# Reconnaissance drone: a tiltrotor flying wing

**Who needs it and why**
- Survey and security teams of two who work away from runways.
- They need a camera in the air within minutes, from a clearing or a farm track, and more reach than a multicopter gives.

**Flight**
- Electric, vertical take-off and landing on short grass or gravel
- Span 2,000 mm; take-off mass 6 kg with camera
- Lift of at least 1.3 times its weight at half charge, for gusts
- 30 minutes on one charge, mostly cruising at 90 km/h; dash at 120 km/h
- 43.2 V system, as our chargers are; 4,300 W continuous

**Payload**
- Stabilised day and thermal camera, up to 0.45 kg
- Our standard camera has a 72 mm round base with four M3 holes on a 64 mm circle. It hangs 72 mm below its base and needs 7.4 V, 6 W and Ethernet.

**Handling**
- Packed for transport, no piece exceeds 1,100 x 1,000 x 300 mm
- Blades guarded against contact from the side
- One outside switch stops every drive
- Motor or propeller changed in the field with hand tools

**Environment and standards**
- -10 to +40 °C, full sun, drizzle
- Battery certified to UN 38.3 for transport

**Business**
- 60 aircraft a year
- Build cost up to 9,000 euros; tooling up to 40,000 euros in all
- We are a small drone maker with machining, printing, laser cutting, sheet forming, a composites bench and electronics assembly. Regular suppliers do castings, mouldings, laminates, sheet metal, springs, gears and rubber.

# The design

## Loads to design for

1. **I size for 7.1 kg.** My sum of pieces and cables exceeds the 6 kg asked, so every load below uses 7.1 kg, or 69.7 N. The cases are hover, a 3 g pull-up, and a landing at three times the weight with the rear legs' whole share on one leg.

## Where the lift comes from

2. **Three rotors, two ahead and one 404 mm behind.** With the centre of gravity 90 mm behind the front pair, the rear rotor carries 90/404 = 22%, or 15.5 N, and each front one 27 N. A fourth rotor of the same size would cut ideal hover power by 15%. It would also add about 0.6 kg with its drive, which costs 13% again.

3. **The front rotors sit at the wing joints, 324 mm off centre.** At the wing tips, 27 N would bend the wing root by 27 x 0.55 = 15 N·m in hover. Here half the thrust enters the body directly, and the other half bends the root by only 13.5 x 0.116 = 1.6 N·m.

4. **Rings guard the blades.** Each ring has a 204 mm bore and leaves 1.6 mm at the blade tips. In hover a motor gives 0.54 N·m at 13,000 rpm (735 W), against 0.75 rated and 0.97 peak. At that speed a tail cone held by threadlocker alone could fly off. So its thread draws it onto the propeller's tapered skirt, and two tapping screws through its wall enter two of the skirt's twelve notches, which keeps it from turning back. A hex key undoes them. The cone's brass insert sits in a bore 0.04 mm tighter than itself, as in one of its own size it could turn when the cone is tightened. At 17,300 rpm each screw pulls outward with 16 N; I estimate that its thread in the nylon holds ten times that.

5. **A nylon spider carries the motor.** I estimate a motor rise of up to 57 K, so 97 °C on a hot day. That is too much for the ring's ASA, so three sintered nylon struts stand between them. Air enters the pod's nose and leaves by six vents ahead of the propeller.

## Turning the rings

6. **Servos drive through 12 mm cranks, one to one.** At the front, a servo on the tilt axis would block the phase wires, which pass through the driven pivot. At the rear, servo and arm take 43.7 mm along the axis, without any bearing, against a boom 41.5 mm wide. So all three servos lie in the body.

7. **Torque.** The tilt axis crosses the thrust line. I allow for the thrust centre wandering 25 mm in cross-flow: 27 N x 0.025 m = 0.68 N·m, or 0.88 with bush friction. The servo is rated at 1.1 and stalls at 3.2. A burst at 1.6 times the hover thrust asks 1.4 for some seconds.

8. **Rods and bearings.** At the front stop, 63° from square, a stalled servo pushes 3.2 / (0.012 x cos 63°) = 590 N. A ball bearing and a plain bush carry the driven pivot as a pair. The rear rod is 192 mm between balls; bare M3 steel would buckle near 100 N against 400 N at stall. A 5 mm carbon sleeve raises that to about 800 N.

9. **Travel.** The front rings tilt 105° and the rear one 90°. Opposite front tilt gives yaw in hover. Hard stops 3° beyond each end protect the wires.

## A wing without a tailplane

10. **Washout of 5° and raised elevons trim it.** I estimate 7° of up elevon at 20 m/s, out of 25°. At 120 km/h the air presses with 680 Pa: 680 x 0.441 x 0.032 m² at 16 mm is 0.15 N·m, against the elevon servo's rated 0.3.

11. **Plug-in wings.** A span of 2,000 mm cannot travel whole within 1,100 mm, so the wings come off. I put a quarter of the lift on each panel: 52 N at 0.25 m in the pull-up, or 13 N·m. The carbon joiner, 17.9 mm outside and 16 inside, then sees 64 MPa. A second pin stops twist, and one screw locks the wing.

12. **Fins double as legs.** The lower pair stand 522 mm apart, with a nose leg ahead. A separate undercarriage would add mass. In hover the pods' tails clear the ground by 29 mm, and the camera by 23.

## Skins and frame at 60 a year

13. **Formed ASA skins.** Carbon laminate means 360 hand lay-ups a year. On the body, 0.5 mm of carbon weighs 0.78 kg/m² against 1.07 for 1 mm of ASA, which saves under 0.2 kg. The cost aim decides for ASA, which also resists ultraviolet light, unless the buyer holds to 6 kg. Wing skins are 0.7 mm thick on poured foam.

14. **Plywood and tubes carry the load.** Slotted 3 mm birch frames locate each other on carbon tubes, so they need little jigging.

## Energy and wiring

15. **One 432 Wh pack, amidships.** Its cells give 4.3 kW at 100 A, so its plug and leads are rated for 100 A continuous and its fuse is 125 A; hover takes 54 A. Three 60 A speed controllers with fans sit near their rings.

16. **Leads.** Phase wires run through pivot, rim and strut to a plug beside each motor. Servo leads cross the wing joints in keyed plugs. Two hoses join probe and static port to the airspeed sensor. The arming switch cuts the motors and all servo supplies.

## Making

- **Thermoformed ASA:** two body shells and four wing skins, split at their edges so that they leave the mould.
- **Sintered PA12:** booms, horns, winglets, fins, elevons, spiders, hatches and fittings. Hollows need openings for powder.
- **Printed ASA:** rings, with roofed hollows that need no support.
- **Laser-cut birch:** bulkheads, ribs and trays, all flat.
- **Machined aluminium:** pivots, bearing blocks and cups, cranks, motor hubs and propeller bushes.
- **Moulded PA6-GF30:** propellers, as thin twisted blades must repeat and balance. They are the only injection moulds.
- **FR4:** the power board, assembled on our own electronics line and coated.
- **Bought:** motors, servos, battery, controllers, avionics, bearings, carbon tubes, screws.

## Assembly and service

1. Slot and bond the frame; fit servos, boards and harness.
2. Bond on the booms, lower shell and bay walls; close with the upper shell.
3. Add nose cap, switch plate, fins and skids.
4. Build each ring with spider, motor and propeller. Screw the rear one between the booms; slide the front ones into their bearings.
5. Build each wing on its lower skin, close it and pour the foam. Fit elevon and winglet, then slide the wing on.
6. Fit leg, camera and battery; balance; close the hatches.

A motor comes out backwards after the cones, propeller, strut cover and three hub screws, with its ring in place.

## Check against the brief

The changes called for below are not in the model yet, such as a second servo per ring and laminated skins.

- **Span:** met, just under 2,000 mm.
- **Short grass or gravel:** open. The camera clears 23 mm; if the buyer's grass or stones stand higher, the legs must grow.
- **Ready within minutes:** to be timed.
- **Take-off mass:** missed, about 7.1 kg before glue. Plastic instead of laminate costs part of this. With the second tilt servos called for below, and a 0.45 kg camera for the 0.25 kg one drawn, at least 1.5 kg must come out, nearly half of the 3.1 kg that is left without bought parts and cables (about 4 kg). That takes a laminated airframe, of glass near the antennas, whose mass is still to be worked out. Or would the buyer accept the extra mass?
- **Transport size:** met. The body with rings is 995 x 886 x 268 mm, within 1,100 x 1,000 x 300; each wing is smaller.
- **Lift at half charge:** estimated 1.45 times 7.1 kg, for 10 s at a time. At 7.5 kg, with second servos and the heaviest camera, 1.37 is too near 1.3 to trust: thrust must be measured.
- **Flight time:** at a lift-to-drag ratio of 8 and 50% efficiency, cruise takes 450 W with the electronics. From 346 usable Wh, less 78 for two minutes' hover, that is 36 minutes; to be tested.
- **Dash:** the 150 mm pitch gives 43 m/s at 17,300 rpm, against 33 needed; drag to be tested.
- **Camera:** fits the 64 mm holes and gets its 7.4 V, 6 W and Ethernet. At 3 g, 0.45 kg pulls 3.3 N on each damper, whose rating must be confirmed.
- **Supply:** 43.2 V met. 4,300 W continuous missed: it takes 100 A (4,300 / 43.2). Plug and battery leads are rated for that, as a 70 A plug would stop at 3.0 kW, and the fuse is 125 A, as one of 100 A would run hot at its full rating. But below 43 V the pack's 100 A gives less than 4,300 W, so pack, fuse, plug and leads need a higher continuous rating, set by the sag still to be measured.
- **Guarded blades, single stop switch, field changes:** met. Blades lie 5 mm inside the rings' edges, the arming switch cuts every drive, and hex keys and an 8 mm spanner suffice.
- **Temperature, sun and drizzle:** to be tested. The tilt joints have no seals of their own, and the controller hatches are vented; the joints need seals and the fans spray guards.
- **UN 38.3:** to be shown by the pack supplier's certificate.
- **Volume:** not shown; machine hours for 360 skins and 180 rings a year must be added up, with hand hours instead for any skins that are laminated.
- **Cost and tooling:** not costed against 9,000 and 40,000 euros, which must come before release. Formed skins, laser-cut frames and untooled nylon serve them.

Weak spots that stay open:
- There are no tilt brakes, so a dead servo frees its ring between the stops. In hover that can drop the aircraft on someone, so before release each ring needs a second servo on its own supply, at least 0.2 kg in all, with linkage, bearings and stops fit for both pushing.
- A stall at the front stop loads the tilt bearing with 0.94 kN, about its static rating. The second servo would roughly double that, hence the stronger bearings above.
- The rear crank runs 0.8 mm from the boom's wall; tolerances must be checked against that.
- In a hard landing one rear leg takes 98 N; boom strength is still to be calculated, then tested. The nose foot takes 111 N against its rated 88, so it needs a stronger one.

design.py (build123d, millimetres) builds the pieces and their assembly, and ends with product, the parts list, where each made piece names the folder of its shop programs. Its other words: bodies: what moves as one, the first standing still; joins: how the copies of a body hold; joints: a tree, each at 0 in the pose drawn; loops: pins that close a linkage; cables: drawn only; order: each copy with the way it comes from, and how far; show: about six seconds of the product at work; yearly: how many are made in a year; spec: the ratings, loads, sizes and flows of such a product; drives: what moves each axis; tools: tool points with their payload; balances: it walks, flies, swims or balances. Part 1 of 5:

FILE: design.py
"""Three-ring tiltrotor flying wing for reconnaissance: span 2000, 6 kg at take-off."""

import functools
import math
from bisect import bisect

from build123d import *

# Airframe pieces are built around the datum, the middle of the front tilt line. The nose points to -y.

UP, DOWN = 1, -1
LEFT, RIGHT = 1, -1  # the aircraft's own hands, along x
HANDS = (LEFT, RIGHT)
DATUM_Z = 130  # front tilt line above the ground
SKIN = 1.0
BOND = 0.15  # glue line
SEAM = 0.05  # half the glue line between an upper and a lower skin
EDGE = SKIN + 0.25  # half the thickness of a trailing edge
CORE = SKIN + BOND  # from the outer surface to what is bonded inside it
WING_SKIN = 0.7  # on a foam core, which keeps it from buckling in the sun
WING_EDGE, WING_CORE = WING_SKIN + 0.25, WING_SKIN + BOND
WALL = 1.2  # of printed shells
WEB, FLANGE = 1.6, 8  # of the printed walls that close the bays
PLY = 3
SLOT = PLY + 0.2
MARGIN = 7  # left round the windows of a frame
THROUGH = 300  # length of a cut that goes through everything

# Wing
ROOT_X, TIP_X = 324, 876  # joints to the body and to the winglet
ROOT_LEAD, ROOT_TRAIL = -33, 271
LEAD_SWEEP, TRAIL_SWEEP, DIHEDRAL = 26.5, 13.3, 2.6
ROOT_THICK, TIP_THICK = 40, 18
SHARE = {UP: 0.56, DOWN: 0.44}  # of the thickness, above and below the chord
THICKEST = 0.3  # of the chord
WASHOUT, TWIST_AXIS = 5, 0.6  # trims the tailless wing: the tip's nose is turned down about this share of the chord
# Winglet, after its root: x, z, lean of the section, leading edge, trailing edge, thickness
WINGLET = [(900, 26.2, 3, 254, 408, 17.2), (924, 27.5, 6, 267, 415, 16.4), (946, 31, 20, 283, 423, 15), (963, 42, 48, 304, 433, 13.4),
           (974, 61, 67, 327, 445, 11.6), (983, 84, 70, 354, 461, 9.8), (991, 106, 70, 380, 477, 8), (996, 119, 70, 398, 486, 6)]
SPIGOT = 10  # depth of the spigots
WINGLET_WALL = 1
NOSE_STRIP, NOSE_STRIP_X = 0.055, (522, 693, 864)  # backs the leading edge's seam: share of the chord, ends of its two lengths
# Horn: y, inner and outer x, height of its edge, thickness as a share of the wing's
HORN_Y = 58  # joint to the wing skins
HORN = [(46, 420, 493, 4.6, 0.94), (33, 425, 480, 3.6, 0.87), (18, 428, 470.5, 2.4, 0.79), (1, 430, 465, 1.3, 0.71),
        (-15, 432, 463, 0.6, 0.61), (-26, 436, 460.5, 0.4, 0.47), (-33, 442, 457, 0.4, 0.3), (-36, 447, 453, 0.4, 0.1)]

# Body: y, half width, spine, belly, half width and fullness of the hump, edge round, flank
BODY = [
    (-462, 47, -24, -54, 75, 2.0, 34, 0.45),
    (-400, 55, -3, -63, 78, 1.5, 40, 0.65),
    (-340, 65, 13, -67, 84, 1.4, 44, 0.8),
    (-280, 80, 27, -69, 95, 1.4, 48, 0.9),
    (-220, 99, 38, -69, 110, 1.4, 52, 0.96),
    (-160, 127, 47, -67, 130, 1.5, 56, 1),
    (-120, 161, 52, -66, 145, 1.6, 58, 1),
    (-70, 207, 56, -64, 160, 1.8, 58, 1),
    (0, 268, 59, -60, 176, 2.1, 48, 1),
    (85, 335, 57, -54, 186, 2.7, 24, 1),
    (150, 350, 52, -48, 187, 3.5, 16, 1),
    (210, 350, 44, -41, 178, 4.8, 16, 1),
    (260, 350, 35, -34, 160, 6.2, 16, 1),
    (300, 350, 27, -29, 144, 7.0, 16, 1),
]
NOSE_Y, WAIST_Y = BODY[0][0], BODY[-1][0]  # joints to the nose cap and to the booms
DROOP, DROOP_FROM = 40, -40  # the parting line sinks toward the nose
NOSE_CAP = [(0, 1), (5, 0.93), (10, 0.76), (14, 0.58), (17, 0.38), (19, 0.14)]  # ahead of the joint, share of its width
NOSE_SCREW, NOSE_SPIGOT, NOSE_BOSS = (37, -39.3), 3, 8  # two screws hold the cap: x and z
SHOULDER = (205, -76)
RIM_STRIP, RIM_STRIP_Y = 9, (-455, -276, -97)  # backs the seam of the two shells: lap, ends of its two lengths
TAIL_FILLET = [(200, 241.6), (178, 243.5), (160, 257), (147, 275), (140, WAIST_Y)]
REAR_BAY = [(0, 266), (38, 272), (66, 286), (84, 302), (102, 330)]
WINDOW_Y, WINDOW = 82, (36, 44, 6)  # over the satellite antenna: width, length, corner
# Boom, behind the waist: y, inner and outer x, top, bottom, how far its section has become round
BOOM = [(314, 93, 142, 25, 27.5, 0.25), (334, 104, 148, 23, 26, 0.7), (356, 112, 153.5, 21.5, 24.5, 1), (378, 117.5, 158.5, 20.5, 23, 1), (404, 121, 162.5, 20, 22, 1),
        (428, 123, 165, 17.5, 20, 1), (450, 130, 165, 13, 15, 1), (465, 135, 164, 8, 9, 1), (472, 141, 160, 2.5, 2.5, 1)]
BOOM_COVER, BOOM_SCREW = (149, 379, 437), (137, 430)  # under the rear pivot: to x, from y to y
BOOM_TAIL_Y, BOOM_SCREW_BOSS = 426.5, 9.6  # the boom is hollow again from here, round the cover's screw
FIN_X, FIN_LEANS = 146, (37, 137)  # from upright; the lower pair are the rear legs
SKID_D, FIN_WEBS = 13, (0.22, 0.41, 0.6)  # the webs stand at shares of the chord
FIN = [(3, 335, 460, 12), (28, 349.5, 468, 11.5), (163, 429, 509, 7), (169, 435, 510, 5.5), (171, 442, 508, 2.6)]  # along it: leading edge, trailing edge, thickness

# Elevons
ELEVON_FROM, ELEVON_GAP, END_GAP = 442, 8, 2.5
ELEVON_CHORD, ELEVON_R, ELEVON_EDGE = 32, 5, 1.6  # behind the hinge; nose; trailing edge
ELEVON_TRAVEL, COVE = 25, ELEVON_R + ELEVON_GAP
ELEVON_REFLEX, HINGE_Z = 8, 1.8  # at neutral the trailing edge stands up from the root's chord; height of the hinge
HINGE_PIN, HINGE_PIN_IN = (3, 30), 17  # dowel, and how deep it sits in the elevon
ELEVON_SPAR_D, ELEVON_WALL, HINGE_BUSH = 8, 0.85, 14  # carbon tube on the hinge line; length of the bush in each of its ends
ELEVON_ARM, ELEVON_LINK_AT, ELEVON_ROD = 20, 70, 108  # arms' radius, place along the hinge, centres of the rod
ELEVON_SERVO_Z = -5.6

# Rings: z runs along the thrust, x along the tilt axis
RING_X, REAR_Y = ROOT_X, 404
BAY_R = 113
RING_R, RING_BORE_R, RING_DEPTH = 108, 102, 42
STRUT_ANGLES, STRUT_THICK, STRUT_BACK, STRUT_FRONT = (30, 150, 270), 9, 3.5, 38
STRUT_WALL, SADDLE, HOOP = 1.1, 1.5, 4.5  # the struts are hollow; their saddles on the hub are joined by a hoop
STRUT_FOOT = (4, 1, 15)  # bonded to the rim: half its angle, thickness, z of the shoulder that takes the thrust
FOOT_ROOF, FOOT_RAIL = 50, 1  # the shoulder slopes, so that it prints without support; the angle of a rail at each side
LEAD_Z, GROMMET = 8.7, (3.8, 8.8, 18)  # the motor's leads leave its fixed base in a grommet: width, height, outer radius
MOTOR_PLUG, MOTOR_PLUG_R, MOTOR_PLUG_Z, PLUG_IN = (26, 5.4, 13), 53, 15.7, 6  # plug and socket, inside a strut; how deep a plug goes in
STRUT_COVER = [(27, STRUT_BACK), (24, 9), (67, 9), (69, 5.5), (78, 5.5), (79, STRUT_BACK)]  # radius and z of the trailing edge that comes off
STRUT_SCREW_R = 74
DUCT_R, DUCT_Z, DUCT, DUCT_BEND = 105, 11.5, (2.8, 7.6), 7  # way of the three phase wires
RING_CELLS = [(35, 145), (190, 265), (275, 350)]  # hollows of the rim between pads and struts, from and to
RING_CELL = [(-1.75, -17), (-1.75, 15.5), (-0.7, 17.3), (0.7, 17.3), (1.75, 15.5), (1.75, 0), (0.85, -10), (-0.6, -17)]
DUCT_MOUTH = (8.2, 9.6, 1.5)  # in the rim, in line with the strut's duct: inner and outer diameter, depth
EAR_R, EAR_D, EAR_ANGLE, EAR_BOSS = 20, 7.6, 19, 7  # the hub's three ears are screwed to bosses beside the struts
PAD_X, PAD_D = 108.5, 29
POD_D, POD_BORE, POD_COLLAR = 31, 29, 33
HUB_BACK, HUB_FRONT, POD_NOSE, POD_TAIL = 1, 76, 91, -101
CONE_SCREW_Z, CONE_PILOT, INLET_D = HUB_FRONT - 3, 1.7, 17
MOTOR_D, MOTOR_LENGTH, MOTOR_PCD, MOTOR_SHAFT = 27.8, 66, 19, 5  # outrunner 2250
DRIVE_D, DRIVE_FLATS, DRIVE_DEPTH, DRIVE_PLAY = 9, 7, 6, 0.04  # the collar whose flats turn the propeller
PROP_HUB_D, PROP_HUB, PROP_PITCH, BLADES = 32, 18, 150, 6
BLADE = [(14, 11.6, 6.7), (19, 11.2, 5.2), (26, 13, 4.4), (38, 16, 3.5), (55, 18, 2.6), (72, 17, 1.9), (87, 14, 1.5), (96, 10.5, 1.3), (100.3, 7, 1.2)]  # radius, width, thickness
BLADE_EDGE = 0.8
BUSH_D, BUSH_GROOVE = 12, (10.6, 11, 2.5)  # the propeller's metal core; its groove: diameter, from the front, width
SKIRT_D, SKIRT_BORE, SKIRT_END, SKIRT_TAPER = 28, 20, -25, 10  # the propeller's skirt centres the tail cone
TAIL_GAP, TAIL_BOSS, TAIL_BOSS_Z = 0.8, (11, 12), -27  # left for drawing the cone onto the taper; its boss on the shaft: diameter, length
TAIL_LOCK, SKIRT_NOTCH = (15.5, -23.5, 4.8), (12, 2.6)  # two screws lock the cone in notches of the skirt: radius, z and diameter of their seats; number and width of the notches
TAIL_PRESS = 0.04  # the cone's bore is so much tighter than its insert, which must not turn in it
FRONT_TILT, REAR_TILT = 8, 48  # as it stands; 0 is cruise, 90 is hover
FRONT_TRAVEL, REAR_TRAVEL = 105, 90

# Tilt joints, measured from the middle of the ring along the axis
PIVOT_FLANGE_D, PIVOT_FLANGE, PIVOT_PCD, PIVOT_PILOT = 28, 2.5, 21, (10, 1)
PIVOT_DOWEL, DOWEL_ANGLE = (2, 6), 225  # between two screws: a driven pivot fits its ring one way only
PIVOT_BORE, PIVOT_HEX, HEX_PLAY = 8.5, 11, 0.04
TILT_BEARING, IDLE_BEARING = (12, 21, 5), (5, 11, 5)  # 6801 and 685
BEARING_X, SEAT_PRESS, PIVOT_SLIP = BAY_R, 0.015, 0.02  # the pivots slide in their bearings, so that wing and ring come off
BLOCK_D, BLOCK_NOSE, BLOCK_BAR, BLOCK_SCREWS = 25, 11, (42, 8), 34
THRUST_BUSH, THRUST_FLANGE = (12, 14, 9), (20, 1)  # flanged plain bush: it carries the driven pivot beside its crank, and the crank's thrust
CUP_D, CUP_LENGTH = 14, 7
CRANK_X, CRANK_THICK, CRANK_HUB_R, CRANK_R, ARM_END_R = 131.5, 6, 9, 12, 4
CLAMP, CLAMP_Y, CLAMP_SLIT = (-8, 6, 12.2), 9, 1  # the crank's slit lug: from x to x, top; height of its screw
END_PLAY, FLOAT = 0.2, 1.5  # the driven pivot and its crank hold a ring along the axis; the other pivot floats
BLOCK_LUG = CRANK_X - END_PLAY - THRUST_FLANGE[1] - BEARING_X - BLOCK_NOSE
CRANK_UPRIGHT = 45  # the tilt at which crank and servo arm stand square to their rod
CRANK_GAP, CRANK_ROOM_R = 0.8, CRANK_R + ARM_END_R + 0.6  # from the rear crank to the boom's wall; room for a crank's swing
OVERRUN, STOP_TIP_R = 3, 12.2  # hard stops lie so many degrees past each end of the travel; radius at which their faces begin
HEEL, HEEL_FILLET = (15.5, BLOCK_BAR[1] / 2), 6.5  # the crank's flank meets one side of its stop, this heel the other: reach, thickness
FLANK_LEAN, HEEL_LEAN = math.degrees(math.acos((CRANK_HUB_R - ARM_END_R) / CRANK_R)), FRONT_TRAVEL + OVERRUN - CRANK_UPRIGHT  # of those two faces, from the eye
CRANK_RELIEF = (7, 1)  # a step in the outer face lets the skew rear link pass: from the axis, depth
SHELF = (22, 11)  # carries a front bearing block and its stop: half its length, height
REAR_STOP = [(-26, 8), (-26, -1), (-20, -6.8), (-9, -6.8), (-9, 8)]  # hangs in the left boom: y and z from the pivot
BALL_D, BALL_FOOT, BALL_HEAD, SOCKET_LENGTH, SOCKET_SOLID = 6.4, 6, 3, 17, 8  # M3 ball link
LINK_X = CRANK_X + CRANK_THICK + BALL_FOOT
SERVO_CASE, SERVO_EARS, SERVO_HOLES, SERVO_OFFSET = (40.4, 20), (54.5, 2.5), (49.5, 10), 10.1  # standard servo
SERVO_DOWN, SERVO_UP, SERVO_ARM_Z, ARM_THICK = 26.7, 10, 17, 5
BRACKET, BRACKET_PEGS, LEAD_NOTCH = (62, 27, 6), 56, (3.2, 4)  # the notch lets the servo's lead pass: depth, width
FRONT_SERVO_Y, REAR_SERVO_Y, REAR_SERVO_Z, REAR_LINK_X = 52, 217, 14, 101
ROD_SLEEVE = 5  # carbon tube bonded over the long rear rod
SERVO_RIB = BALL_FOOT + SERVO_ARM_Z + BRACKET[2] + PLY / 2  # from a servo's ball to the middle of its rib

# Frame of birch plywood and carbon tubes
LONGERON_X, LONGERON_Y = 41, (-402, 262)
SIDE_RIB_X, SIDE_RIB_Y = RING_X - LINK_X - SERVO_RIB, (-112, 236)
AFT_RIB_X, AFT_RIB_Y = REAR_LINK_X - SERVO_RIB, (112, 277)
END_RIB_X, END_RIB_Y = ROOT_X - 2.5, (123, 240)
STUB_RIB_X, STUB_RIB_END = 266, 230
NOSE_FRAME_Y, CAMERA_FRAME_Y, FRONT_FRAME_Y, SHOULDER_FRAME_Y, MAIN_FRAME_Y = -388, -272, -200, -42, 125
ARCH_Z = 36  # the shoulder bulkhead bridges the battery
MAIN_SPAR, PIN_TUBE, TAIL_SPAR = (140, 3.6, 20), (204, 1, 10), (249, 14, 12)  # y, z, outside diameter
BOOM_FRONT, BOOM_BOX_X, BOOM_PIN, BOOM_PIN_AT = 240, 126, (4, 8), (269, -14)  # a boom's root reaches forward along the aft rib
TUBE_WALL, SLIDE, JOINER_IN = 1, 0.1, 120
WING_RIBS = (ROOT_X + 2.5, 394, 462, 858)
WING_SPAR_D, WING_SPAR_AHEAD, WING_SPAR_Z = 12, 104, -2.4  # ahead of the trailing edge
WING_SPAR_X, WING_SPAR_LENGTH = WING_RIBS[1] - 4, 504
PIN_END, JOINER_END = WING_RIBS[1] + 4, WING_RIBS[2] + 4
POUR_Y, POUR_D, LEAD_WAY_D = 228, 12, 9  # the foam runs on through the neck rib and the horn rib; the way of the servo's lead
TIP_PLUG, TIP_PLUG_FLAT, TIP_SCREW_SEAT = (12, 18), 4, 6  # head and shank; its flat and the screw's seat, below the spar's axis
LATCH_Y, LATCH_Z, LATCH_X, LATCH = 185, 3, 310, (10, 7)
PLUG_Y, PLUG_Z, PLUG = 165, 2, (14, 7)
CABLE_WINDOW = (156, 200)
TAB = 20
BATTERY_TRAY, AVIONICS_TRAY, CAMERA_TRAY = (-170, 121, 22), (153, 240, 18), (-371, -285, -27)  # from y to y, underside
LEG, LEG_FOOT_D, FOOT, FOOT_STUD = (22, 13), 15, (15, 15, 12.6), (4, 13)  # the rubber foot: diameter, height, diameter at the floor
LEG_Y, LEG_SEAT, LEG_MOUNT_Z = -248, -69.5, -53  # the mount's face in the belly, and the underside of its tabs
LEG_FLANGE, LEG_SPIGOT, LEG_BOLTS = (43, 17, 4), (18, 11, 14), 32

# Equipment
BATTERY, BATTERY_Y = (74, 184, 63), 31  # 24 cells 21700, nested in three rows of eight
STRAP, STRAP_Y = (20, 1.2), (-10, 74)
STOP_Y, STOP_DEPTH = BATTERY_Y - BATTERY[1] / 2 - 0.5 - PLY / 2, 36  # the pack lies between this plate and the main bulkhead
BOARD, BOARD_CORNER, BOARD_Y, STANDOFF = (76, 116, 1.6), 3, -138, 8
BOARD_HOLES = [(x, y) for x in (-33.5, 33.5) for y in (-19.5, 53.5)]
PILOT_Y, PILOT_HOLES, DAMPER = 177, 30.5, 8
GEL_MOUNT, GEL_WAIST = 12, (4.5, 5.5)  # length; diameter and length of the soft part: 0.9 N/mm, so the autopilot swings at 47 Hz, far under the rotors' 217
PILOT_Z = AVIONICS_TRAY[2] - GEL_MOUNT
RADIO, RADIO_Y, RADIO_FINS, RADIO_LEADS = (52, 30, 12), 222, 5, (10, 18)  # its fan hangs under fins of this height; its leads leave beside them
RECEIVER = (30, 30, 9)
COMPASS, COMPASS_AT = (14, 14, 4), (14, -459, -41.6)  # in the nose, 370 from the battery and its leads
ESC, ESC_X, ESC_EAR, REAR_ESC = (66, 30, 9), 105, 5, (185, -13)
HEAT_SINK, FAN, FAN_HOLES, FAN_X = 9, (30, 10), 24, -9  # height of the fins; the fan on them, and its place along the controller
ESC_PLUG, ESC_PLUG_X = (10.5, 15), 16  # slim enough to pass a crank's hexagon and a tilt bearing
HOOD_DEPTH = 15  # ahead of a front fan's inlet
CAMERA_Y, CAMERA_PCD, CAMERA_BALL, CAMERA_DROP, CAMERA_HOLE = -328, 64, 52, 46, 76
TRAY_GROMMET = (7, 10, 14, 1.5)  # for the camera's leads: bore, groove, flange, its thickness
PITOT_Z, PITOT = -39, (4, 40)
STATIC_AT, STATIC_PORT = (-19, -440), (8, 3, 9)  # flush in the belly: diameter, height, height with its nipple
SWITCH_X, SWITCH_Y, SWITCH_Z, SWITCH_WELL = 80, -160, -30, (24, 64)  # under the left flank of the nose, where it is seen and reached from the side
SWITCH_PLATE, SWITCH_PITCH, SWITCH_BOLTS = 2, 13.5, 50  # from the front: arming switch, master switch, charging socket
SENSOR, SENSOR_Y = (22, 18, 10), -420
ANTENNA = (60, 12, 1)
# Hatches in the belly: middle, size, screws
HATCH_GAP, HATCH_R, HATCH_LIP, HATCH_SHEET, LUG = 0.4, 8, 3.5, 0.9, (12, 11, 7)  # the lip lies over the skin all round
LUG_OFF = (PLY + LUG[1]) / 2  # from the middle of the plywood that a lug is pegged to
BATTERY_HATCH = ((0, -21.5), (110, 290), [(hand * (LONGERON_X + LUG_OFF), 100) for hand in HANDS])
TONGUE, TONGUE_X = (14, 5, 1.5), 22  # two hook its front edge over the skin: width, reach, thickness
AVIONICS_HATCH = ((0, 197), (208, 80), [(hand * x, y) for x in (LONGERON_X - LUG_OFF, AFT_RIB_X + LUG_OFF) for hand in HANDS for y in (168, 226)])
SHOULDER_HATCH = ((138.5, 41.5), (125, 163), [(x, y) for x in (105, 166) for y in (SHOULDER_FRAME_Y + LUG_OFF, MAIN_FRAME_Y - LUG_OFF)])
HATCH_RIB, HATCH_KEEL = 4.8, 9  # depths from the outer surface
HATCH_SEAT = 5  # from the outer surface to the face that a hatch is screwed against
SERVO_COVER, SERVO_COVER_AT, SERVO_COVER_SCREWS = (60, 56), (-24, -6), [(-48, 16), (0, -28)]  # from the elevon servo's link
WING_SERVO, WING_SERVO_AT, WING_SERVO_LUGS = (34, 30, 10), (-29, -7), 37


# ---------------------------------------------------------------- The outer form


def tan(degrees):
    return math.tan(math.radians(degrees))


def polar(radius, degrees):
    return radius * math.cos(math.radians(degrees)), radius * math.sin(math.radians(degrees))


def steps(first, last, count):
    return [first + (last - first) * k / count for k in range(count + 1)]


def between(rows, at):
    """The row at a place between the given ones, on smooth curves through them."""

    def rate(k, i):
        near = [(rows[j + 1][0] - rows[j][0], rows[j + 1][i] - rows[j][i]) for j in (k - 1, k) if 0 <= j < len(rows) - 1]
        return sum(rise / run**2 for run, rise in near) / sum(1 / run for run, _ in near)

    k = min(max(bisect([row[0] for row in rows], at) - 1, 0), len(rows) - 2)
    run = rows[k + 1][0] - rows[k][0]
    t = (at - rows[k][0]) / run
    return [
        (1 + 2 * t) * (1 - t) ** 2 * rows[k][i] + t * t * (3 - 2 * t) * rows[k + 1][i] + t * (1 - t) * run * ((1 - t) * rate(k, i) - t * rate(k + 1, i))
        for i in range(1, len(rows[0]))
    ]


def outline(*runs):
    """A closed wire: a spline through each run of points, and straight lines from run to run."""
    edges = []
    for run, after in zip(runs, runs[1:] + runs[:1]):
        run = [Vector(p) for p in run]
        if len(run) > 2:
            edges.append(Edge.make_spline(run, parameters=list(range(len(run)))))
        elif len(run) == 2:
            edges.append(Edge.make_line(*run))
        if (run[-1] - Vector(after[0])).length > 1e-6:
            edges.append(Edge.make_line(run[-1], after[0]))
    return Wire(edges)


def lead(x):
    return ROOT_LEAD + (x - ROOT_X) * tan(LEAD_SWEEP)


def trail(x):
    return ROOT_TRAIL + (x - ROOT_X) * tan(TRAIL_SWEEP)


def thick(x):
    return ROOT_THICK + (TIP_THICK - ROOT_THICK) * (x - ROOT_X) / (TIP_X - ROOT_X)


def rise(x):
    return (x - ROOT_X) * tan(DIHEDRAL)


def chord_z(x, y):
    """Height of the wing's chord, with dihedral and washout."""
    fall = (trail(TIP_X) - lead(TIP_X)) * tan(WASHOUT) * (x - ROOT_X) / (TIP_X - ROOT_X)
    return rise(x) + fall * ((y - lead(x)) / (trail(x) - lead(x)) - TWIST_AXIS)


def camber(u, height, edge=EDGE):
    """Height of a wing's surface over its chord, at u of the chord; it runs out flat at the trailing edge."""
    u = min(max(u, 0), 1)
    naca = 2.969 * math.sqrt(u) - 1.26 * u - 3.516 * u**2 + 2.843 * u**3 - 1.036 * u**4
    return height * naca * (1 - math.exp((u - 1) / 0.06)) + edge * u


def foil(front, back, height, inset=0, edge=WING_EDGE, end=1):
    """Points (y, z) of one surface from the nose to "end" of the chord, moved in by inset."""
    points = []
    for t in steps(0, 1, 24):
        u = end * (1 - math.cos(t * math.pi * 0.8)) / (1 - math.cos(math.pi * 0.8))
        slope = math.atan2(camber(u + 1e-6, height, edge) - camber(u, height, edge), (back - front) * 1e-6) if t else math.pi / 2
        inward = inset * math.hypot(1, tan(LEAD_SWEEP) * math.sin(slope))
        points.append((front + u * (back - front) + inward * math.sin(slope), camber(u, height, edge) - inward * math.cos(slope)))
    return points


def wing_z(x, y, side, inset=0):
    """Height of the wing's upper or lower surface, behind its nose."""
    here, behind = (camber((at - lead(x)) / (trail(x) - lead(x)), SHARE[side] * thick(x), WING_EDGE) for at in (y, y + 1))
    return chord_z(x, y) + side * (here - inset * math.hypot(1, behind - here))


def parting(y):
    return -DROOP * max((DROOP_FROM - y) / (DROOP_FROM - NOSE_Y), 0) ** 1.6


@functools.cache
def body_row(y):
    return between(BODY, y)


def half_width(y, inset=0):
    return body_row(y)[0] - inset * math.hypot(1, body_row(y + 0.5)[0] - body_row(y - 0.5)[0])


def body_z(x, y, side, inset=0):
    """Height of the body's upper or lower surface: a hump on the wing's root, rounded off at the edge."""
    _, spine, belly, hump, full, edge_round, flank = body_row(y)
    crown, full = (spine - parting(y), full) if side == UP else (parting(y) - belly, full + 1.5)

    def plateau(x):
        wing = flank * camber(max((y - lead(x)) / (trail(x) - lead(x)), THICKEST), SHARE[side] * thick(max(x, 0.8 * ROOT_X)))
        return wing + (crown - wing) * max(1 - (math.hypot(x, 2) / hump) ** full, 0) ** 2

    x = abs(x)
    height = max(plateau(x) - inset * math.hypot(1, plateau(x + 0.5) - plateau(x - 0.5)), EDGE - SKIN)
    inward = min(max(half_width(y, inset) - x, 0) / edge_round, 1)
    return parting(y) + side * (SEAM + (height - SEAM) * math.sqrt(1 - (1 - inward) ** 3))


def body_arc(y, side, inset=0):
    """Points across the body at y, from rim to rim."""
    return [(x, y, body_z(x, y, side, inset)) for x in (half_width(y, inset) * math.sin(t) for t in steps(-math.pi / 2, math.pi / 2, 110))]


def body_stations():
    return steps(NOSE_Y - 12, WAIST_Y + 24, 67)


def wing_arc(x, side, inset=0, end=1):
    """Points along the wing's chord at x, from the nose to the trailing edge."""
    return [(x, y, chord_z(x, y) + side * max(z, SEAM)) for y, z in foil(lead(x), trail(x), SHARE[side] * thick(x), inset, end=end)]


def foil_section(plane, front, back, thickness, inset=0, end=1, share=SHARE, edge=WING_EDGE, washout=0):
    """A closed wing section on a plane whose x runs aft."""
    axis = front + TWIST_AXIS * (back - front)
    lower, upper = ([plane.from_local_coords((y, side * z + (y - axis) * tan(washout))) for y, z in foil(front + 2.2 * inset, back, share[side] * thickness - inset, 0, edge - inset / 2, end)]
                    for side in (DOWN, UP))
    return outline(lower[::-1], upper)


def hinge_y(x, ahead=0):
    """The elevon's hinge line in plan, or a line that much ahead of it."""
    return trail(x) - (ELEVON_CHORD + ahead) * math.hypot(1, tan(TRAIL_SWEEP))


def handed(part, hand):
    return part if hand == LEFT else mirror(part, about=Plane.YZ)


def block(x, y, z):
    """A box between two values on each axis."""
    return Solid.make_box(x[1] - x[0], y[1] - y[0], z[1] - z[0], Plane((x[0], y[0], z[0])))


def round_bar(diameter, start, way, length):
    return Solid.make_cylinder(diameter / 2, length, Plane(origin=start, z_dir=way))


def upright(sketch):
    """All that lies above and below a sketch in plan."""
    with BuildPart() as prism:
        extrude(sketch, amount=DATUM_Z, both=True)
    return prism.part


@functools.cache
def body_solid(inset):
    return Solid.make_loft([outline(body_arc(y, UP, inset), body_arc(y, DOWN, inset)[::-1]) for y in body_stations()])


@functools.cache
def body_sheet(side):
    """A body shell before it is trimmed."""
    return Solid.make_loft([outline(body_arc(y, side), body_arc(y, side, SKIN)[::-1]) for y in body_stations()])


WING_ENDS = (ROOT_X - 12, TIP_X + 12)


@functools.cache
def wing_solid(inset, outer=(ROOT_X + TIP_X) / 2):
    """The wing out to there, without its thin trailing edge."""
    return Solid.make_loft([outline(wing_arc(x, UP, inset, 0.92), wing_arc(x, DOWN, inset, 0.92)[::-1]) for x in (WING_ENDS[0], outer)], ruled=True)


@functools.cache
def wing_sheet(side):
    """A wing skin before it is trimmed."""
    return Solid.make_loft([outline(wing_arc(x, side), wing_arc(x, side, WING_SKIN)[::-1]) for x in WING_ENDS], ruled=True)


def front_bay(more=0):
    """The left bay in plan, grown by more."""
    with BuildSketch() as bay:
        with BuildLine():
            wall = CenterArc((RING_X, 0), BAY_R + more, 0, 180)
            Polyline(wall @ 1, (SHOULDER[0] - more, SHOULDER[1]), (SHOULDER[0] - more, -2 * BAY_R), ((wall @ 0).X, -2 * BAY_R), wall @ 0)
        make_face()
    return bay.sketch


def rear_bay(more=0):
    """The bay between the booms in plan, grown by more."""
    wall = Edge.make_spline([Vector(p) for p in [(-x, y) for x, y in REAR_BAY[:0:-1]] + REAR_BAY])
    with BuildSketch() as bay:
        add(Face(outline([wall @ t + (wall % t).rotate(Axis.Z, -90) * more for t in steps(0, 1, 16)])))
    return bay.sketch


def opening(hatch, less=0):
    with BuildSketch() as hole:
        with Locations(hatch[0]):
            RectangleRounded(hatch[1][0] - 2 * less, hatch[1][1] - 2 * less, HATCH_R - less)
    return hole.sketch


def switch_opening(less=0):
    with BuildSketch() as hole:
        with Locations((SWITCH_X, SWITCH_Y)):
            SlotOverall(SWITCH_WELL[1] - 2 * less, SWITCH_WELL[0] - 2 * less, rotation=90)
    return hole.sketch


# The left elevon's frame: x along the hinge from the inner end of its cut-out, y aft, z up
HINGE_WAY = Vector(1, tan(TRAIL_SWEEP), tan(DIHEDRAL)).normalized()
HINGE = Plane(origin=(ELEVON_FROM, hinge_y(ELEVON_FROM), rise(ELEVON_FROM) + HINGE_Z), x_dir=HINGE_WAY, z_dir=(-tan(DIHEDRAL), 0, 1))
HINGE_LENGTH = (TIP_X - ELEVON_FROM) / HINGE_WAY.X
SERVO_BAY = Plane(origin=HINGE.from_local_coords((ELEVON_LINK_AT, -ELEVON_ROD, ELEVON_SERVO_Z)), x_dir=HINGE.x_dir, z_dir=HINGE.z_dir)


def servo_opening(less=0):
    """The way to the elevon servo, in plan."""
    middle = SERVO_BAY.from_local_coords(SERVO_COVER_AT)
    with BuildSketch() as hole:
        with Locations((middle.X, middle.Y)):
            RectangleRounded(SERVO_COVER[0] - 2 * less, SERVO_COVER[1] - 2 * less, 5 - less, rotation=TRAIL_SWEEP)
    return hole.sketch


# ---------------------------------------------------------------- Formed skins


def belly_openings():
    with BuildSketch() as openings:
        add(opening(SHOULDER_HATCH))
        with Locations((LATCH_X, LATCH_Y)):
            Circle(4)
        mirror(about=Plane.YZ)
        add([opening(BATTERY_HATCH), opening(AVIONICS_HATCH)])
        with Locations((0, CAMERA_Y)):
            Circle(CAMERA_HOLE / 2)
        add(switch_opening(-BOND))
        with Locations(STATIC_AT):
            Circle(STATIC_PORT[0] / 2 + BOND)
        with Locations((0, LEG_Y)):
            SlotOverall(LEG_FLANGE[0] + 2 * BOND, LEG_FLANGE[1] + 2 * BOND, rotation=90)
    return openings.sketch


def shell_waste(side):
    """What is trimmed off a body shell, in plan."""
    far = 2 * ROOT_X
    with BuildSketch() as waste:
        with BuildLine():  # behind the trailing edge and beyond the wing joint
            web = Spline(*TAIL_FILLET[::-1])
            Polyline(web @ 1, (ROOT_X - BOND, trail(ROOT_X)), (ROOT_X - BOND, 0), (far, 0), (far, REAR_Y), (0, REAR_Y), (0, WAIST_Y), web @ 0)
        make_face()
        add(front_bay())
        mirror(about=Plane.YZ)
        add(rear_bay())
        with Locations((0, NOSE_Y)):
            Rectangle(far, far, align=(Align.CENTER, Align.MAX))
        if side == UP:
            with Locations((0, WINDOW_Y)):
                RectangleRounded(*WINDOW)
        else:
            add(belly_openings())
    return waste.sketch


def body_shell(side):
    with BuildPart() as shell:
        add(body_sheet(side))
        extrude(shell_waste(side), amount=DATUM_Z, both=True, mode=Mode.SUBTRACT)
    return shell.part


def make_upper_shell():
    return body_shell(UP)


def make_lower_shell():
    return body_shell(DOWN)


def skin_plan(side):
    """What is kept of a left wing skin, in plan."""
    inner, outer, corner = ROOT_X + BOND, TIP_X - BOND, Vector(ELEVON_FROM, hinge_y(ELEVON_FROM, COVE))
    with BuildSketch() as plan:
        Polygon((inner, HORN_Y + BOND), (outer, HORN_Y + BOND), (outer, hinge_y(outer, COVE)), corner, (ELEVON_FROM, trail(ELEVON_FROM) + 9), (inner, trail(inner) + 9), align=None)
        fillet(plan.vertices().sort_by_distance(corner)[0], 2.1)
        add(front_bay(), mode=Mode.SUBTRACT)
        if side == DOWN:
            add(servo_opening(), mode=Mode.SUBTRACT)
    return plan.sketch


@functools.cache
def wing_skin(side):
    with BuildPart() as skin:
        add(wing_sheet(side))
        extrude(skin_plan(side), amount=DATUM_Z, both=True, mode=Mode.INTERSECT)
    return skin.part


def make_left_upper_skin():
    return wing_skin(UP)


def make_left_lower_skin():
    return wing_skin(DOWN)


def make_right_upper_skin():
    return handed(wing_skin(UP), RIGHT)


def make_right_lower_skin():
    return handed(wing_skin(DOWN), RIGHT)


# ---------------------------------------------------------------- Printed parts of the airframe

INSERT_M5, INSERT_M4, INSERT_M3, INSERT_M25 = (6, 7), (5, FOOT_STUD[1] + 1.5), (4, 5.5), (3.5, 4.8)  # holes for heat-set inserts: diameter, depth
CLEAR_M3, HEAD_M3 = 3.4, 6.4


def bay_wall(solid, bay, within, core=CORE):
    """A channel between the skins that closes a bay; its flanges carry the glue."""
    with BuildPart() as room:
        add(solid(core + WALL))
        add(upright(bay(FLANGE + 2) - bay(WEB)), mode=Mode.INTERSECT)
    with BuildPart() as wall:
        add(solid(core))
        add(upright(bay(FLANGE) - bay()) & within, mode=Mode.INTERSECT)
        add(room.part, mode=Mode.SUBTRACT)
    return wall.part


def nose_section(ahead, share, inset=0):
    middle = parting(NOSE_Y)
    upper, lower = ([(x * share, NOSE_Y - BOND - ahead, middle + (z - middle) * share**0.8) for x, _, z in body_arc(NOSE_Y, side, inset)[::5]] for side in (UP, DOWN))
    return outline(upper, lower[::-1])


NOSE_SEAT_Y = NOSE_Y - BOND + NOSE_SPIGOT
NOSE_SCREWS = [(hand * NOSE_SCREW[0], NOSE_SEAT_Y, NOSE_SCREW[1]) for hand in HANDS]
SLED_Z = COMPASS_AT[2]


def make_nose_cap():
    """It comes off with a sled that carries probe, compass and airspeed sensor."""
    x, y, _ = COMPASS_AT
    front, back, deck = NOSE_Y - 12, SENSOR_Y + SENSOR[1] / 2, (SLED_Z - WALL, SLED_Z)
    with BuildPart() as room:
        add(Solid.make_loft([nose_section(ahead, share, 2.4) for ahead, share in ((-NOSE_SPIGOT - 1, 1), (2, 0.99), (8, 0.83), (14, 0.52))], ruled=True))
        add([round_bar(NOSE_BOSS + 1, at, (0, -1, 0), 20) for at in NOSE_SCREWS], mode=Mode.SUBTRACT)
    with BuildPart() as cap:
        add(Solid.make_loft([nose_section(*row) for row in NOSE_CAP]))
        add(Solid.make_loft([nose_section(ahead, 1, CORE + 0.1) for ahead in (1, -NOSE_SPIGOT)]))
        add(room.part, mode=Mode.SUBTRACT)
        add(round_bar(PITOT[0] + 4, (0, NOSE_Y, PITOT_Z), (0, -1, 0), 15))  # socket of the airspeed probe
        add(block((0, x + COMPASS[0] / 2), (front, y + COMPASS[1] / 2), deck))
        add([block((-5, 5), (front, back), deck), block((-SENSOR[0] / 2, SENSOR[0] / 2), (back - SENSOR[1], back), deck), block((-WALL / 2, WALL / 2), (front, back), (SLED_Z - 6, SLED_Z))])
        add(round_bar(PITOT[0] + BOND, (0, NOSE_Y + 1, PITOT_Z), (0, -1, 0), 30), mode=Mode.SUBTRACT)
        for at in map(Vector, NOSE_SCREWS):
            add([round_bar(CLEAR_M3, at, (0, -1, 0), 20), round_bar(HEAD_M3, at - Vector(0, 4, 0), (0, -1, 0), 20)], mode=Mode.SUBTRACT)
    return cap.part


def seam_strip(sections, ruled):
    """A channel bonded inside two skins, across their seam. A section: for each side, its outer and inner points from the seam."""
    return Solid.make_loft([outline(lower[::-1], upper, upper_in[::-1], lower_in) for (lower, lower_in), (upper, upper_in) in sections], ruled=ruled)


def strip_ends(stations, k):
    return stations[k] + BOND, stations[k + 1] - BOND


@functools.cache
def nose_strip(k):
    def runs(x, side):
        inner, crotch = wing_arc(x, side, WING_CORE + SKIN, NOSE_STRIP), lead(x) + 3.1
        return wing_arc(x, side, WING_CORE, NOSE_STRIP)[::2], [(x, crotch, chord_z(x, crotch)), *inner[14::5]]

    return seam_strip([[runs(x, side) for side in (DOWN, UP)] for x in strip_ends(NOSE_STRIP_X, k)], ruled=True)


def rim_edge(y):
    """The inner edge of the rim strip."""
    return half_width(y, CORE + RIM_STRIP)


@functools.cache
def rim_strip(k):
    def runs(y, side):
        spots = ([half_width(y, inset) + (rim_edge(y) - half_width(y, inset)) * t * t for t in steps(0, 1, 8)] for inset in (CORE, CORE + SKIN))
        return [[(x, y, body_z(x, y, side, inset)) for x in xs] for xs, inset in zip(spots, (CORE, CORE + SKIN))]

    return seam_strip([[runs(y, side) for side in (DOWN, UP)] for y in steps(*strip_ends(RIM_STRIP_Y, k), 14)], ruled=False)


@functools.cache
def front_rim_strip():
    """Its front end carries the insert for a screw of the nose cap."""
    x, y, z = NOSE_SCREWS[0]
    with BuildPart() as boss:
        add(block((x - NOSE_BOSS / 2, THROUGH), (y, y + NOSE_BOSS), (z - NOSE_BOSS / 2, z + NOSE_BOSS / 2)))
        add(body_solid(CORE + SKIN / 2), mode=Mode.INTERSECT)
        add(round_bar(INSERT_M3[0], (x, y, z), (0, 1, 0), INSERT_M3[1]), mode=Mode.SUBTRACT)
    with BuildPart() as strip:
        add([rim_strip(0), boss.part])
    return strip.part


def make_left_inner_nose_strip():
    return nose_strip(0)


def make_left_outer_nose_strip():
    return nose_strip(1)


def make_right_inner_nose_strip():
    return handed(nose_strip(0), RIGHT)


def make_right_outer_nose_strip():
    return handed(nose_strip(1), RIGHT)


def make_left_front_rim_strip():
    return front_rim_strip()


def make_left_rear_rim_strip():
    return rim_strip(1)


def make_right_front_rim_strip():
    return handed(front_rim_strip(), RIGHT)


def make_right_rear_rim_strip():
    return handed(rim_strip(1), RIGHT)


RECEIVER_Z = 50  # top of the satellite receiver


def make_antenna_window():
    with BuildPart() as pane:
        add(body_solid(0))
        with BuildSketch(Plane.XY.offset(RECEIVER_Z)):
            with Locations((0, WINDOW_Y)):
                RectangleRounded(WINDOW[0] - 2 * BOND, WINDOW[1] - 2 * BOND, WINDOW[2])
        extrude(amount=20, mode=Mode.INTERSECT)
    with BuildPart() as window:
        add(body_solid(CORE))  # flange under the skin, with a recess for the receiver
        with BuildSketch(Plane.XY.offset(RECEIVER_Z - 2)):
            with Locations((0, WINDOW_Y)):
                RectangleRounded(WINDOW[0] + 8, WINDOW[1] + 8, WINDOW[2] + 4)
        extrude(amount=20, mode=Mode.INTERSECT)
        add(pane.part)
        with BuildSketch(Plane.XY.offset(RECEIVER_Z - 2)):
            with Locations((0, WINDOW_Y)):
                Rectangle(2 * WINDOW[0], 2 * WINDOW[1])
                Rectangle(RECEIVER[0] + 3, RECEIVER[1] + 3, mode=Mode.SUBTRACT)
        add(extrude(amount=20, mode=Mode.PRIVATE) & body_solid(CORE + WALL), mode=Mode.SUBTRACT)
        with Locations((0, WINDOW_Y, RECEIVER_Z - 2)):
            Box(RECEIVER[0] + 0.5, RECEIVER[1] + 0.5, 4, mode=Mode.SUBTRACT)
            Box(RECEIVER[0] - 5, RECEIVER[1] - 5, 12, mode=Mode.SUBTRACT)
    return window.part


BLOCK_SCREW_X = BEARING_X + BLOCK_NOSE + BLOCK_LUG / 2


def lug_relief():
    """Clears the fillets between a bearing block and its lugs."""
    return block((BEARING_X + BLOCK_NOSE - 0.2, CRANK_X), (-BLOCK_D / 2 - 1, BLOCK_D / 2 + 1), (0, BLOCK_BAR[1] / 2 + 1.2))


def crank_way(tilt):
    return Vector(0, *polar(1, tilt - CRANK_UPRIGHT)[::-1])


def crank_room(start, length, way, ends):
    """A crank's swing, along x. The wedge that it leaves stops the crank's flank at the first end and its heel at the second"""
    swing = round_bar(2 * CRANK_ROOM_R, start, (1, 0, 0), length)
    with BuildPart() as wedge:
        add(swing)
        for end, lean, distance in zip(ends, (FLANK_LEAN, HEEL_LEAN), (CRANK_HUB_R, HEEL[1])):
            facing = crank_way(end - way * lean) * way
            split(bisect_by=Plane(origin=Vector(start) + facing * distance, z_dir=facing), keep=Keep.TOP)
        add(round_bar(2 * STOP_TIP_R, start, (1, 0, 0), length), mode=Mode.SUBTRACT)
    return swing - wedge.part


@functools.cache
def shoulder_wall():
    """Closes the inner half of a front bay, and carries the driven pivot's bearing block and the crank's stop."""
    seat, top, edge, crank_face = BLOCK_BAR[1] / 2, BLOCK_BAR[1] / 2 + SHELF[1], RING_X - CRANK_X - 2, RING_X - CRANK_X - CRANK_THICK
    web, flange, tip = RING_X - BAY_R + 4, RING_X - BAY_R - FLANGE, BLOCK_D / 2 + 1
    with BuildPart() as shelf:
        add(block((crank_face, edge), (-SHELF[0], -CRANK_R + 1), (seat, top)))  # stop
        chamfer(shelf.edges().filter_by(Axis.Y).group_by(Axis.Z)[0].sort_by(Axis.X)[0], 0.6)
        add(block((edge, web), (-SHELF[0], SHELF[0]), (seat, top)))
        with BuildSketch(Plane.YZ.offset(crank_face)):  # the block's fillet slides past the stop's tip
            Polygon((-tip, seat), (0, seat), (0, seat + tip * tan(30)), align=None)
        extrude(amount=CRANK_THICK, mode=Mode.SUBTRACT)
        for y in (-SHELF[0], SHELF[0] + WEB):  # gussets lead its load to both skins
            low, high = (body_z(flange, y, side, CORE + WALL / 2) for side in (DOWN, UP))
            with BuildSketch(Plane.XZ.offset(-y)):
                Polygon((web, low), (web, high), (flange, high), (edge, top), (edge, seat), (flange, low), align=None)
            extrude(amount=WEB)
        add(upright(front_bay(WEB / 2)), mode=Mode.SUBTRACT)
    with BuildPart() as wall:
        add(bay_wall(body_solid, front_bay, block((0, ROOT_X - BOND), (-THROUGH, THROUGH), (-DATUM_Z, DATUM_Z))))
        add(shelf.part)
        add(crank_room((crank_face, 0, 0), CRANK_THICK + 0.5, UP, (-OVERRUN, FRONT_TRAVEL + OVERRUN)), mode=Mode.SUBTRACT)
        add(round_bar(BLOCK_D + 0.4, (RING_X, 0, 0), (-1, 0, 0), CRANK_X + CRANK_THICK), mode=Mode.SUBTRACT)
        add(Pos(RING_X, 0, 0) * Rot(0, 0, 180) * lug_relief(), mode=Mode.SUBTRACT)
        for y in (-BLOCK_SCREWS / 2, BLOCK_SCREWS / 2):
            add(round_bar(INSERT_M3[0], (RING_X - BLOCK_SCREW_X, y, seat), (0, 0, 1), INSERT_M3[1]), mode=Mode.SUBTRACT)
    return wall.part


def make_left_shoulder_wall():
    return shoulder_wall()


def make_right_shoulder_wall():
    return handed(shoulder_wall(), RIGHT)


HORN_ROOT = (HORN_Y, 414, ROOT_X + (HORN_Y - ROOT_LEAD) / tan(LEAD_SWEEP))


def horn_section(y, inner, outer, edge_z, share, inset=0):
    """The wing's own section at the joint, scaled to a row."""
    _, first, last = HORN_ROOT
    lower, upper = ([(inner + (outer - 2 * inset - inner) * s, y, edge_z + side * SEAM + (share - inset / 13) * (wing_z(first + (last - first) * s, HORN_Y, side) - chord_z(last, HORN_Y)))
                     for s in (math.sin(t) for t in steps(0, math.pi / 2, 12))] for side in (DOWN, UP))
    return outline(lower, upper[::-1])


@functools.cache
def horn():
    """Closes the outer half of a front bay and holds the idle pivot's bearing."""
    root = (*HORN_ROOT, chord_z(HORN_ROOT[2], HORN_Y), 1)
    with BuildPart() as room:
        add(Solid.make_loft([horn_section(HORN_Y + SPIGOT + 1, *root[1:], inset=2.6), horn_section(HORN_Y - 2, *root[1:], inset=2.8), *(horn_section(*row, inset=2.2) for row in HORN[:5])], ruled=True))
        add([upright(front_bay(2)), round_bar(CUP_D + 6, (RING_X, 0, 0), (1, 0, 0), BEARING_X + CUP_LENGTH + 2)], mode=Mode.SUBTRACT)
    with BuildPart() as part:
        add(Solid.make_loft([horn_section(*row) for row in (root, *HORN)]))
        add(Solid.make_loft([horn_section(y, *root[1:], inset=1.2) for y in (HORN_Y - 1, HORN_Y + SPIGOT / 2)]))  # spigot
        add(upright(front_bay(0.05)), mode=Mode.SUBTRACT)
        add(bay_wall(wing_solid, front_bay, block((ROOT_X + BOND, TIP_X), (HORN_Y - 1, THROUGH), (-DATUM_Z, DATUM_Z)), WING_CORE))
        add(room.part, mode=Mode.SUBTRACT)
        add(round_bar(CUP_D + BOND, (RING_X, 0, 0), (1, 0, 0), BEARING_X + CUP_LENGTH), mode=Mode.SUBTRACT)
    return part.part


def make_left_horn():
    return horn()


def make_right_horn():
    return handed(horn(), RIGHT)


def winglet_section(x, z, lean, front, back, thickness, inset=0, end=1):
    plane = Plane(origin=(x, 0, z), x_dir=(0, 1, 0), z_dir=Vector(1, 0, tan(lean)))
    return foil_section(plane, front, back, thickness, inset, end, washout=polar(WASHOUT, lean)[0])


def wing_spar_at(x):
    return Vector(x, trail(x) - WING_SPAR_AHEAD, rise(x) + WING_SPAR_Z)


SPAR_TIP = Plane(origin=wing_spar_at(WING_SPAR_X) + HINGE_WAY * WING_SPAR_LENGTH, x_dir=HINGE.x_dir, z_dir=HINGE.z_dir)
TIP_SCREW = (TIP_PLUG[0] / 2, 0, -TIP_PLUG_FLAT)


def plug_head(play=0):
    with BuildPart() as head:
        add(round_bar(WING_SPAR_D + play, (-play, 0, 0), (1, 0, 0), TIP_PLUG[0] + 3 * play))
        split(bisect_by=Plane.XY.offset(-TIP_PLUG_FLAT), keep=Keep.TOP)
    return head.part


def make_tip_plug():
    """Bonded in the spar's end; one screw holds the winglet on it."""
    with BuildPart() as plug:
        add(plug_head())
        chamfer(plug.edges().group_by(Axis.X)[-1], 0.8)
        add(round_bar(WING_SPAR_D - 2 * TUBE_WALL - BOND, (0, 0, 0), (-1, 0, 0), TIP_PLUG[1]))
        add(round_bar(INSERT_M3[0], TIP_SCREW, (0, 0, 1), INSERT_M3[1]), mode=Mode.SUBTRACT)
    return plug.part

@functools.cache
def winglet():
    """It slides off the spar, which frees the elevon; spigot."""
    root, inside = ((x, rise(x), 0, lead(x), trail(x), thick(x) - thinner) for x, thinner in ((TIP_X, 0), (TIP_X + 4, 2)))
    with BuildPart() as part:
        add(Solid.make_loft([winglet_section(*row) for row in (root, *WINGLET)]))
        add(Solid.extrude(Face(winglet_section(*root, inset=WING_CORE, end=0.64)), HINGE_WAY * -SPIGOT))
        add(round_bar(6, HINGE.from_local_coords((HINGE_LENGTH + 2, 0)), -HINGE_WAY, END_GAP + 1))  # hinge boss
        hollow = Solid.make_loft([winglet_section(*row, inset=WINGLET_WALL, end=0.8) for row in (inside, *WINGLET)]) & block((0, 2 * TIP_X), (0, TIP_X), (0, WINGLET[-2][1]))
        add(hollow - SPAR_TIP.location * block((-SPIGOT, TIP_PLUG[0] + 2), (-8, 8), (-20, 20)), mode=Mode.SUBTRACT)
        with Locations(SPAR_TIP):
            add(round_bar(WING_SPAR_D + 0.3, (0.3, 0, 0), (-1, 0, 0), 2 * SPIGOT), mode=Mode.SUBTRACT)
            add(plug_head(0.3), mode=Mode.SUBTRACT)
            add(round_bar(CLEAR_M3, (*TIP_SCREW[:2], 0), (0, 0, -1), 20), mode=Mode.SUBTRACT)
            add(round_bar(HEAD_M3, (*TIP_SCREW[:2], -TIP_SCREW_SEAT), (0, 0, -1), 20), mode=Mode.SUBTRACT)
        for aft in (-28, -15, 15, 28):  # powder escapes
            add(round_bar(9, wing_spar_at(TIP_X + 6) + Vector(0, aft, aft * tan(WASHOUT)), -HINGE_WAY, 2 * SPIGOT), mode=Mode.SUBTRACT)
        add(round_bar(HINGE_PIN[0] + 0.25, HINGE.from_local_coords((HINGE_LENGTH + 14, 0)), -HINGE_WAY, 20), mode=Mode.SUBTRACT)
    return part.part


def make_left_winglet():
    return winglet()


def make_right_winglet():
    return handed(winglet(), RIGHT)


BOOM_ROOT = (WAIST_Y + BOND, 82, TAIL_FILLET[-1][0], body_z(0, WAIST_Y, UP), -body_z(0, WAIST_Y, DOWN), 0)
BOOM_SPIGOT = CORE + 0.1
# The box that reaches forward between the shells: y, inner and outer x, inner and outer wall
BOOM_BOX = [(y, AFT_RIB_X + PLY / 2 + BOND, BOOM_BOX_X, 2.4, 2.4) for y in (BOOM_FRONT, (BOOM_FRONT + AFT_RIB_Y[1]) / 2, AFT_RIB_Y[1])] + [
    (y, BOOM_ROOT[1] + BOOM_SPIGOT, BOOM_ROOT[2] - 7, 1.6, 3.4) for y in (WAIST_Y - 11, WAIST_Y + 1)]


def make_tail_wall():
    """Closes the rear bay between the booms."""
    half = BOOM_ROOT[1] + BOOM_SPIGOT - BOND
    return bay_wall(body_solid, rear_bay, block((-half, half), (0, WAIST_Y), (-DATUM_Z, DATUM_Z)))


def boom_section(y, inner, outer, top, bottom, rounded, inset=0):
    """The body's own section at the waist, turning into an oval with a flat side toward the ring."""
    _, first, last, spine, belly, _ = BOOM_ROOT
    runs = []
    for side, height, at_waist in ((DOWN, bottom, belly), (UP, top, spine)):
        run = []
        for s in (math.sin(t) for t in steps(0, math.pi / 2, 16)):
            waist = side * body_z(first + (last - first) * s, WAIST_Y, side) / at_waist
            oval = math.sqrt(1.003 - abs(1.76 * s - 0.76) ** 3)
            run.append((inner + inset + (outer - inner - (5 - 3 * rounded) * inset) * s, y, side * (height - inset) * (waist + (oval - waist) * rounded)))
        runs.append(run)
    return outline(runs[0], runs[1][::-1])


def box_section(y, inner, outer, inset):
    lower, upper = ([(x, y, body_z(x, y, side, inset)) for x in (inner + (outer - inner) * math.sin(t) for t in steps(0, math.pi / 2, 16))] for side in (DOWN, UP))
    return outline(lower, upper[::-1])


def fin_section(along, front, back, thickness, inset=0, end=1):
    return foil_section(Plane(origin=(0, 0, along), x_dir=(0, 1, 0), z_dir=(0, 0, 1)), front, back, thickness, inset, end, {UP: 0.5, DOWN: 0.5}, 0.7)


def fin_place(hand, lean):
    return Location((hand * FIN_X, 0, 0), (0, hand * lean, 0))


def fin_row(along):
    t = (along - FIN[1][0]) / (FIN[2][0] - FIN[1][0])
    return [a + (b - a) * t for a, b in zip(FIN[1], FIN[2])]


@functools.cache
def whole_boom():
    seat, lugs, pivot = BLOCK_BAR[1] / 2, BLOCK_BAR[0] / 2 + 0.3, (0, REAR_Y, 0)
    with BuildPart() as stub:  # the root of a fin, with a hollow spigot
        add(Solid.make_loft([fin_section(*row) for row in FIN[:2]]))
        add(Solid.make_loft([fin_section(*fin_row(FIN[1][0] + d), inset=CORE, end=0.7) for d in (-1, 1.5 * SPIGOT)]))
        add(Solid.make_loft([fin_section(*fin_row(FIN[1][0] + d), inset=CORE + 1.4, end=0.6) for d in (-9, 2 * SPIGOT)]), mode=Mode.SUBTRACT)
    with BuildPart() as boom:
        add(Solid.make_loft([boom_section(*row) for row in (BOOM_ROOT, *BOOM)]))
        for lean in FIN_LEANS:
            add(fin_place(LEFT, lean) * stub.part)
        add(Solid.make_loft([box_section(y, inner, outer, CORE) for y, inner, outer, _, _ in BOOM_BOX], ruled=True))
        mouth = [box_section(y + 0.5 * ((y > WAIST_Y) - (y == BOOM_FRONT)), inner + near, outer - far, CORE + WALL) for y, inner, outer, near, far in BOOM_BOX]
        add(Solid.make_loft(mouth + [boom_section(*row, inset=1.7) for row in BOOM[:4]], ruled=True), mode=Mode.SUBTRACT)
        add(round_bar(TAIL_SPAR[2] + BOND, (0, *TAIL_SPAR[:2]), (1, 0, 0), THROUGH), mode=Mode.SUBTRACT)
        add(round_bar(BOOM_PIN[0] + BOND, (0, *BOOM_PIN_AT), (1, 0, 0), AFT_RIB_X + BOOM_PIN[1]), mode=Mode.SUBTRACT)
        tail = Solid.make_loft([boom_section(y, *between(BOOM, y), inset=2.5) for y in (BOOM_TAIL_Y, BOOM_COVER[2] - 2, BOOM[6][0], BOOM[7][0] - 4)], ruled=True)
        add(tail - round_bar(BOOM_SCREW_BOSS, (*BOOM_SCREW, -DATUM_Z), (0, 0, 1), THROUGH), mode=Mode.SUBTRACT)  # hollow tail
        add(round_bar(BLOCK_D + 0.4, pivot, (1, 0, 0), CRANK_X + 1), mode=Mode.SUBTRACT)
        add(round_bar(2 * CRANK_R + 11, (CRANK_X - CRANK_GAP, REAR_Y, 0), (1, 0, 0), 18.3 + CRANK_GAP), mode=Mode.SUBTRACT)  # room for the crank
        add(block((BEARING_X + BLOCK_NOSE - 0.2, CRANK_X), (REAR_Y - lugs, REAR_Y + lugs), (-seat - 4, seat)), mode=Mode.SUBTRACT)
        add(Pos(pivot) * lug_relief(), mode=Mode.SUBTRACT)
        add(block((CRANK_X - CRANK_GAP, BOOM_COVER[0] + 0.5), (BOOM[3][0] - 3, REAR_Y), (-CRANK_R - 5.3, 5)), mode=Mode.SUBTRACT)  # way of the rod or the wires
        add(block((CRANK_X - 6, LINK_X), (BOOM[3][0] - 4, BOOM_COVER[1] + 1), (-CRANK_R - 5, -seat)), mode=Mode.SUBTRACT)
        for y in (-BLOCK_SCREWS / 2, BLOCK_SCREWS / 2):
            add(round_bar(INSERT_M3[0], (BLOCK_SCREW_X, REAR_Y + y, seat), (0, 0, 1), INSERT_M3[1]), mode=Mode.SUBTRACT)
    return boom.part


@functools.cache
def boom():
    with BuildPart() as part:
        add(whole_boom())
        add(block((0, BOOM_COVER[0]), BOOM_COVER[1:], (-DATUM_Z, 0)), mode=Mode.SUBTRACT)
        add(round_bar(INSERT_M3[0], (*BOOM_SCREW, 0), (0, 0, 1), INSERT_M3[1]), mode=Mode.SUBTRACT)
    return part.part


@functools.cache
def boom_cover():
    with BuildPart() as cover:
        add(whole_boom())
        add(block((0, BOOM_COVER[0] - 0.3), (BOOM_COVER[1] + 0.3, BOOM_COVER[2] - 0.3), (-DATUM_Z, 0)), mode=Mode.INTERSECT)
        add(round_bar(CLEAR_M3, (*BOOM_SCREW, 0), (0, 0, -1), 30), mode=Mode.SUBTRACT)
        add(round_bar(HEAD_M3, (*BOOM_SCREW, -4), (0, 0, -1), 30), mode=Mode.SUBTRACT)
    return cover.part


def make_left_boom():
    highest_ball = Vector(LINK_X, REAR_Y, 0) - crank_way(-OVERRUN) * CRANK_R
    with BuildPart() as stop:
        with BuildSketch(Plane((CRANK_X, REAR_Y, 0), x_dir=(0, 1, 0), z_dir=(1, 0, 0))):
            Polygon(*REAR_STOP, align=None)
        extrude(amount=CRANK_THICK)
        add(crank_room((CRANK_X, REAR_Y, 0), CRANK_THICK, DOWN, (REAR_TRAVEL + OVERRUN, -OVERRUN)), mode=Mode.SUBTRACT)
        add(round_bar(ROD_SLEEVE + 2 * CRANK_GAP, highest_ball, (REAR_LINK_X - LINK_X, REAR_SERVO_Y - REAR_Y, REAR_SERVO_Z), 50), mode=Mode.SUBTRACT)  # way of the rod
    with BuildPart() as part:
        add([boom(), stop.part])
        add(round_bar(HEAD_M3 + 1.2, Vector(LINK_X, REAR_Y, 0) - crank_way(REAR_TILT) * CRANK_R, (1, 0, 0), 40), mode=Mode.SUBTRACT)  # way for the link's screw
    return part.part


def make_right_boom():
    return handed(boom(), RIGHT)


def make_left_boom_cover():
    return boom_cover()


def make_right_boom_cover():
    return handed(boom_cover(), RIGHT)
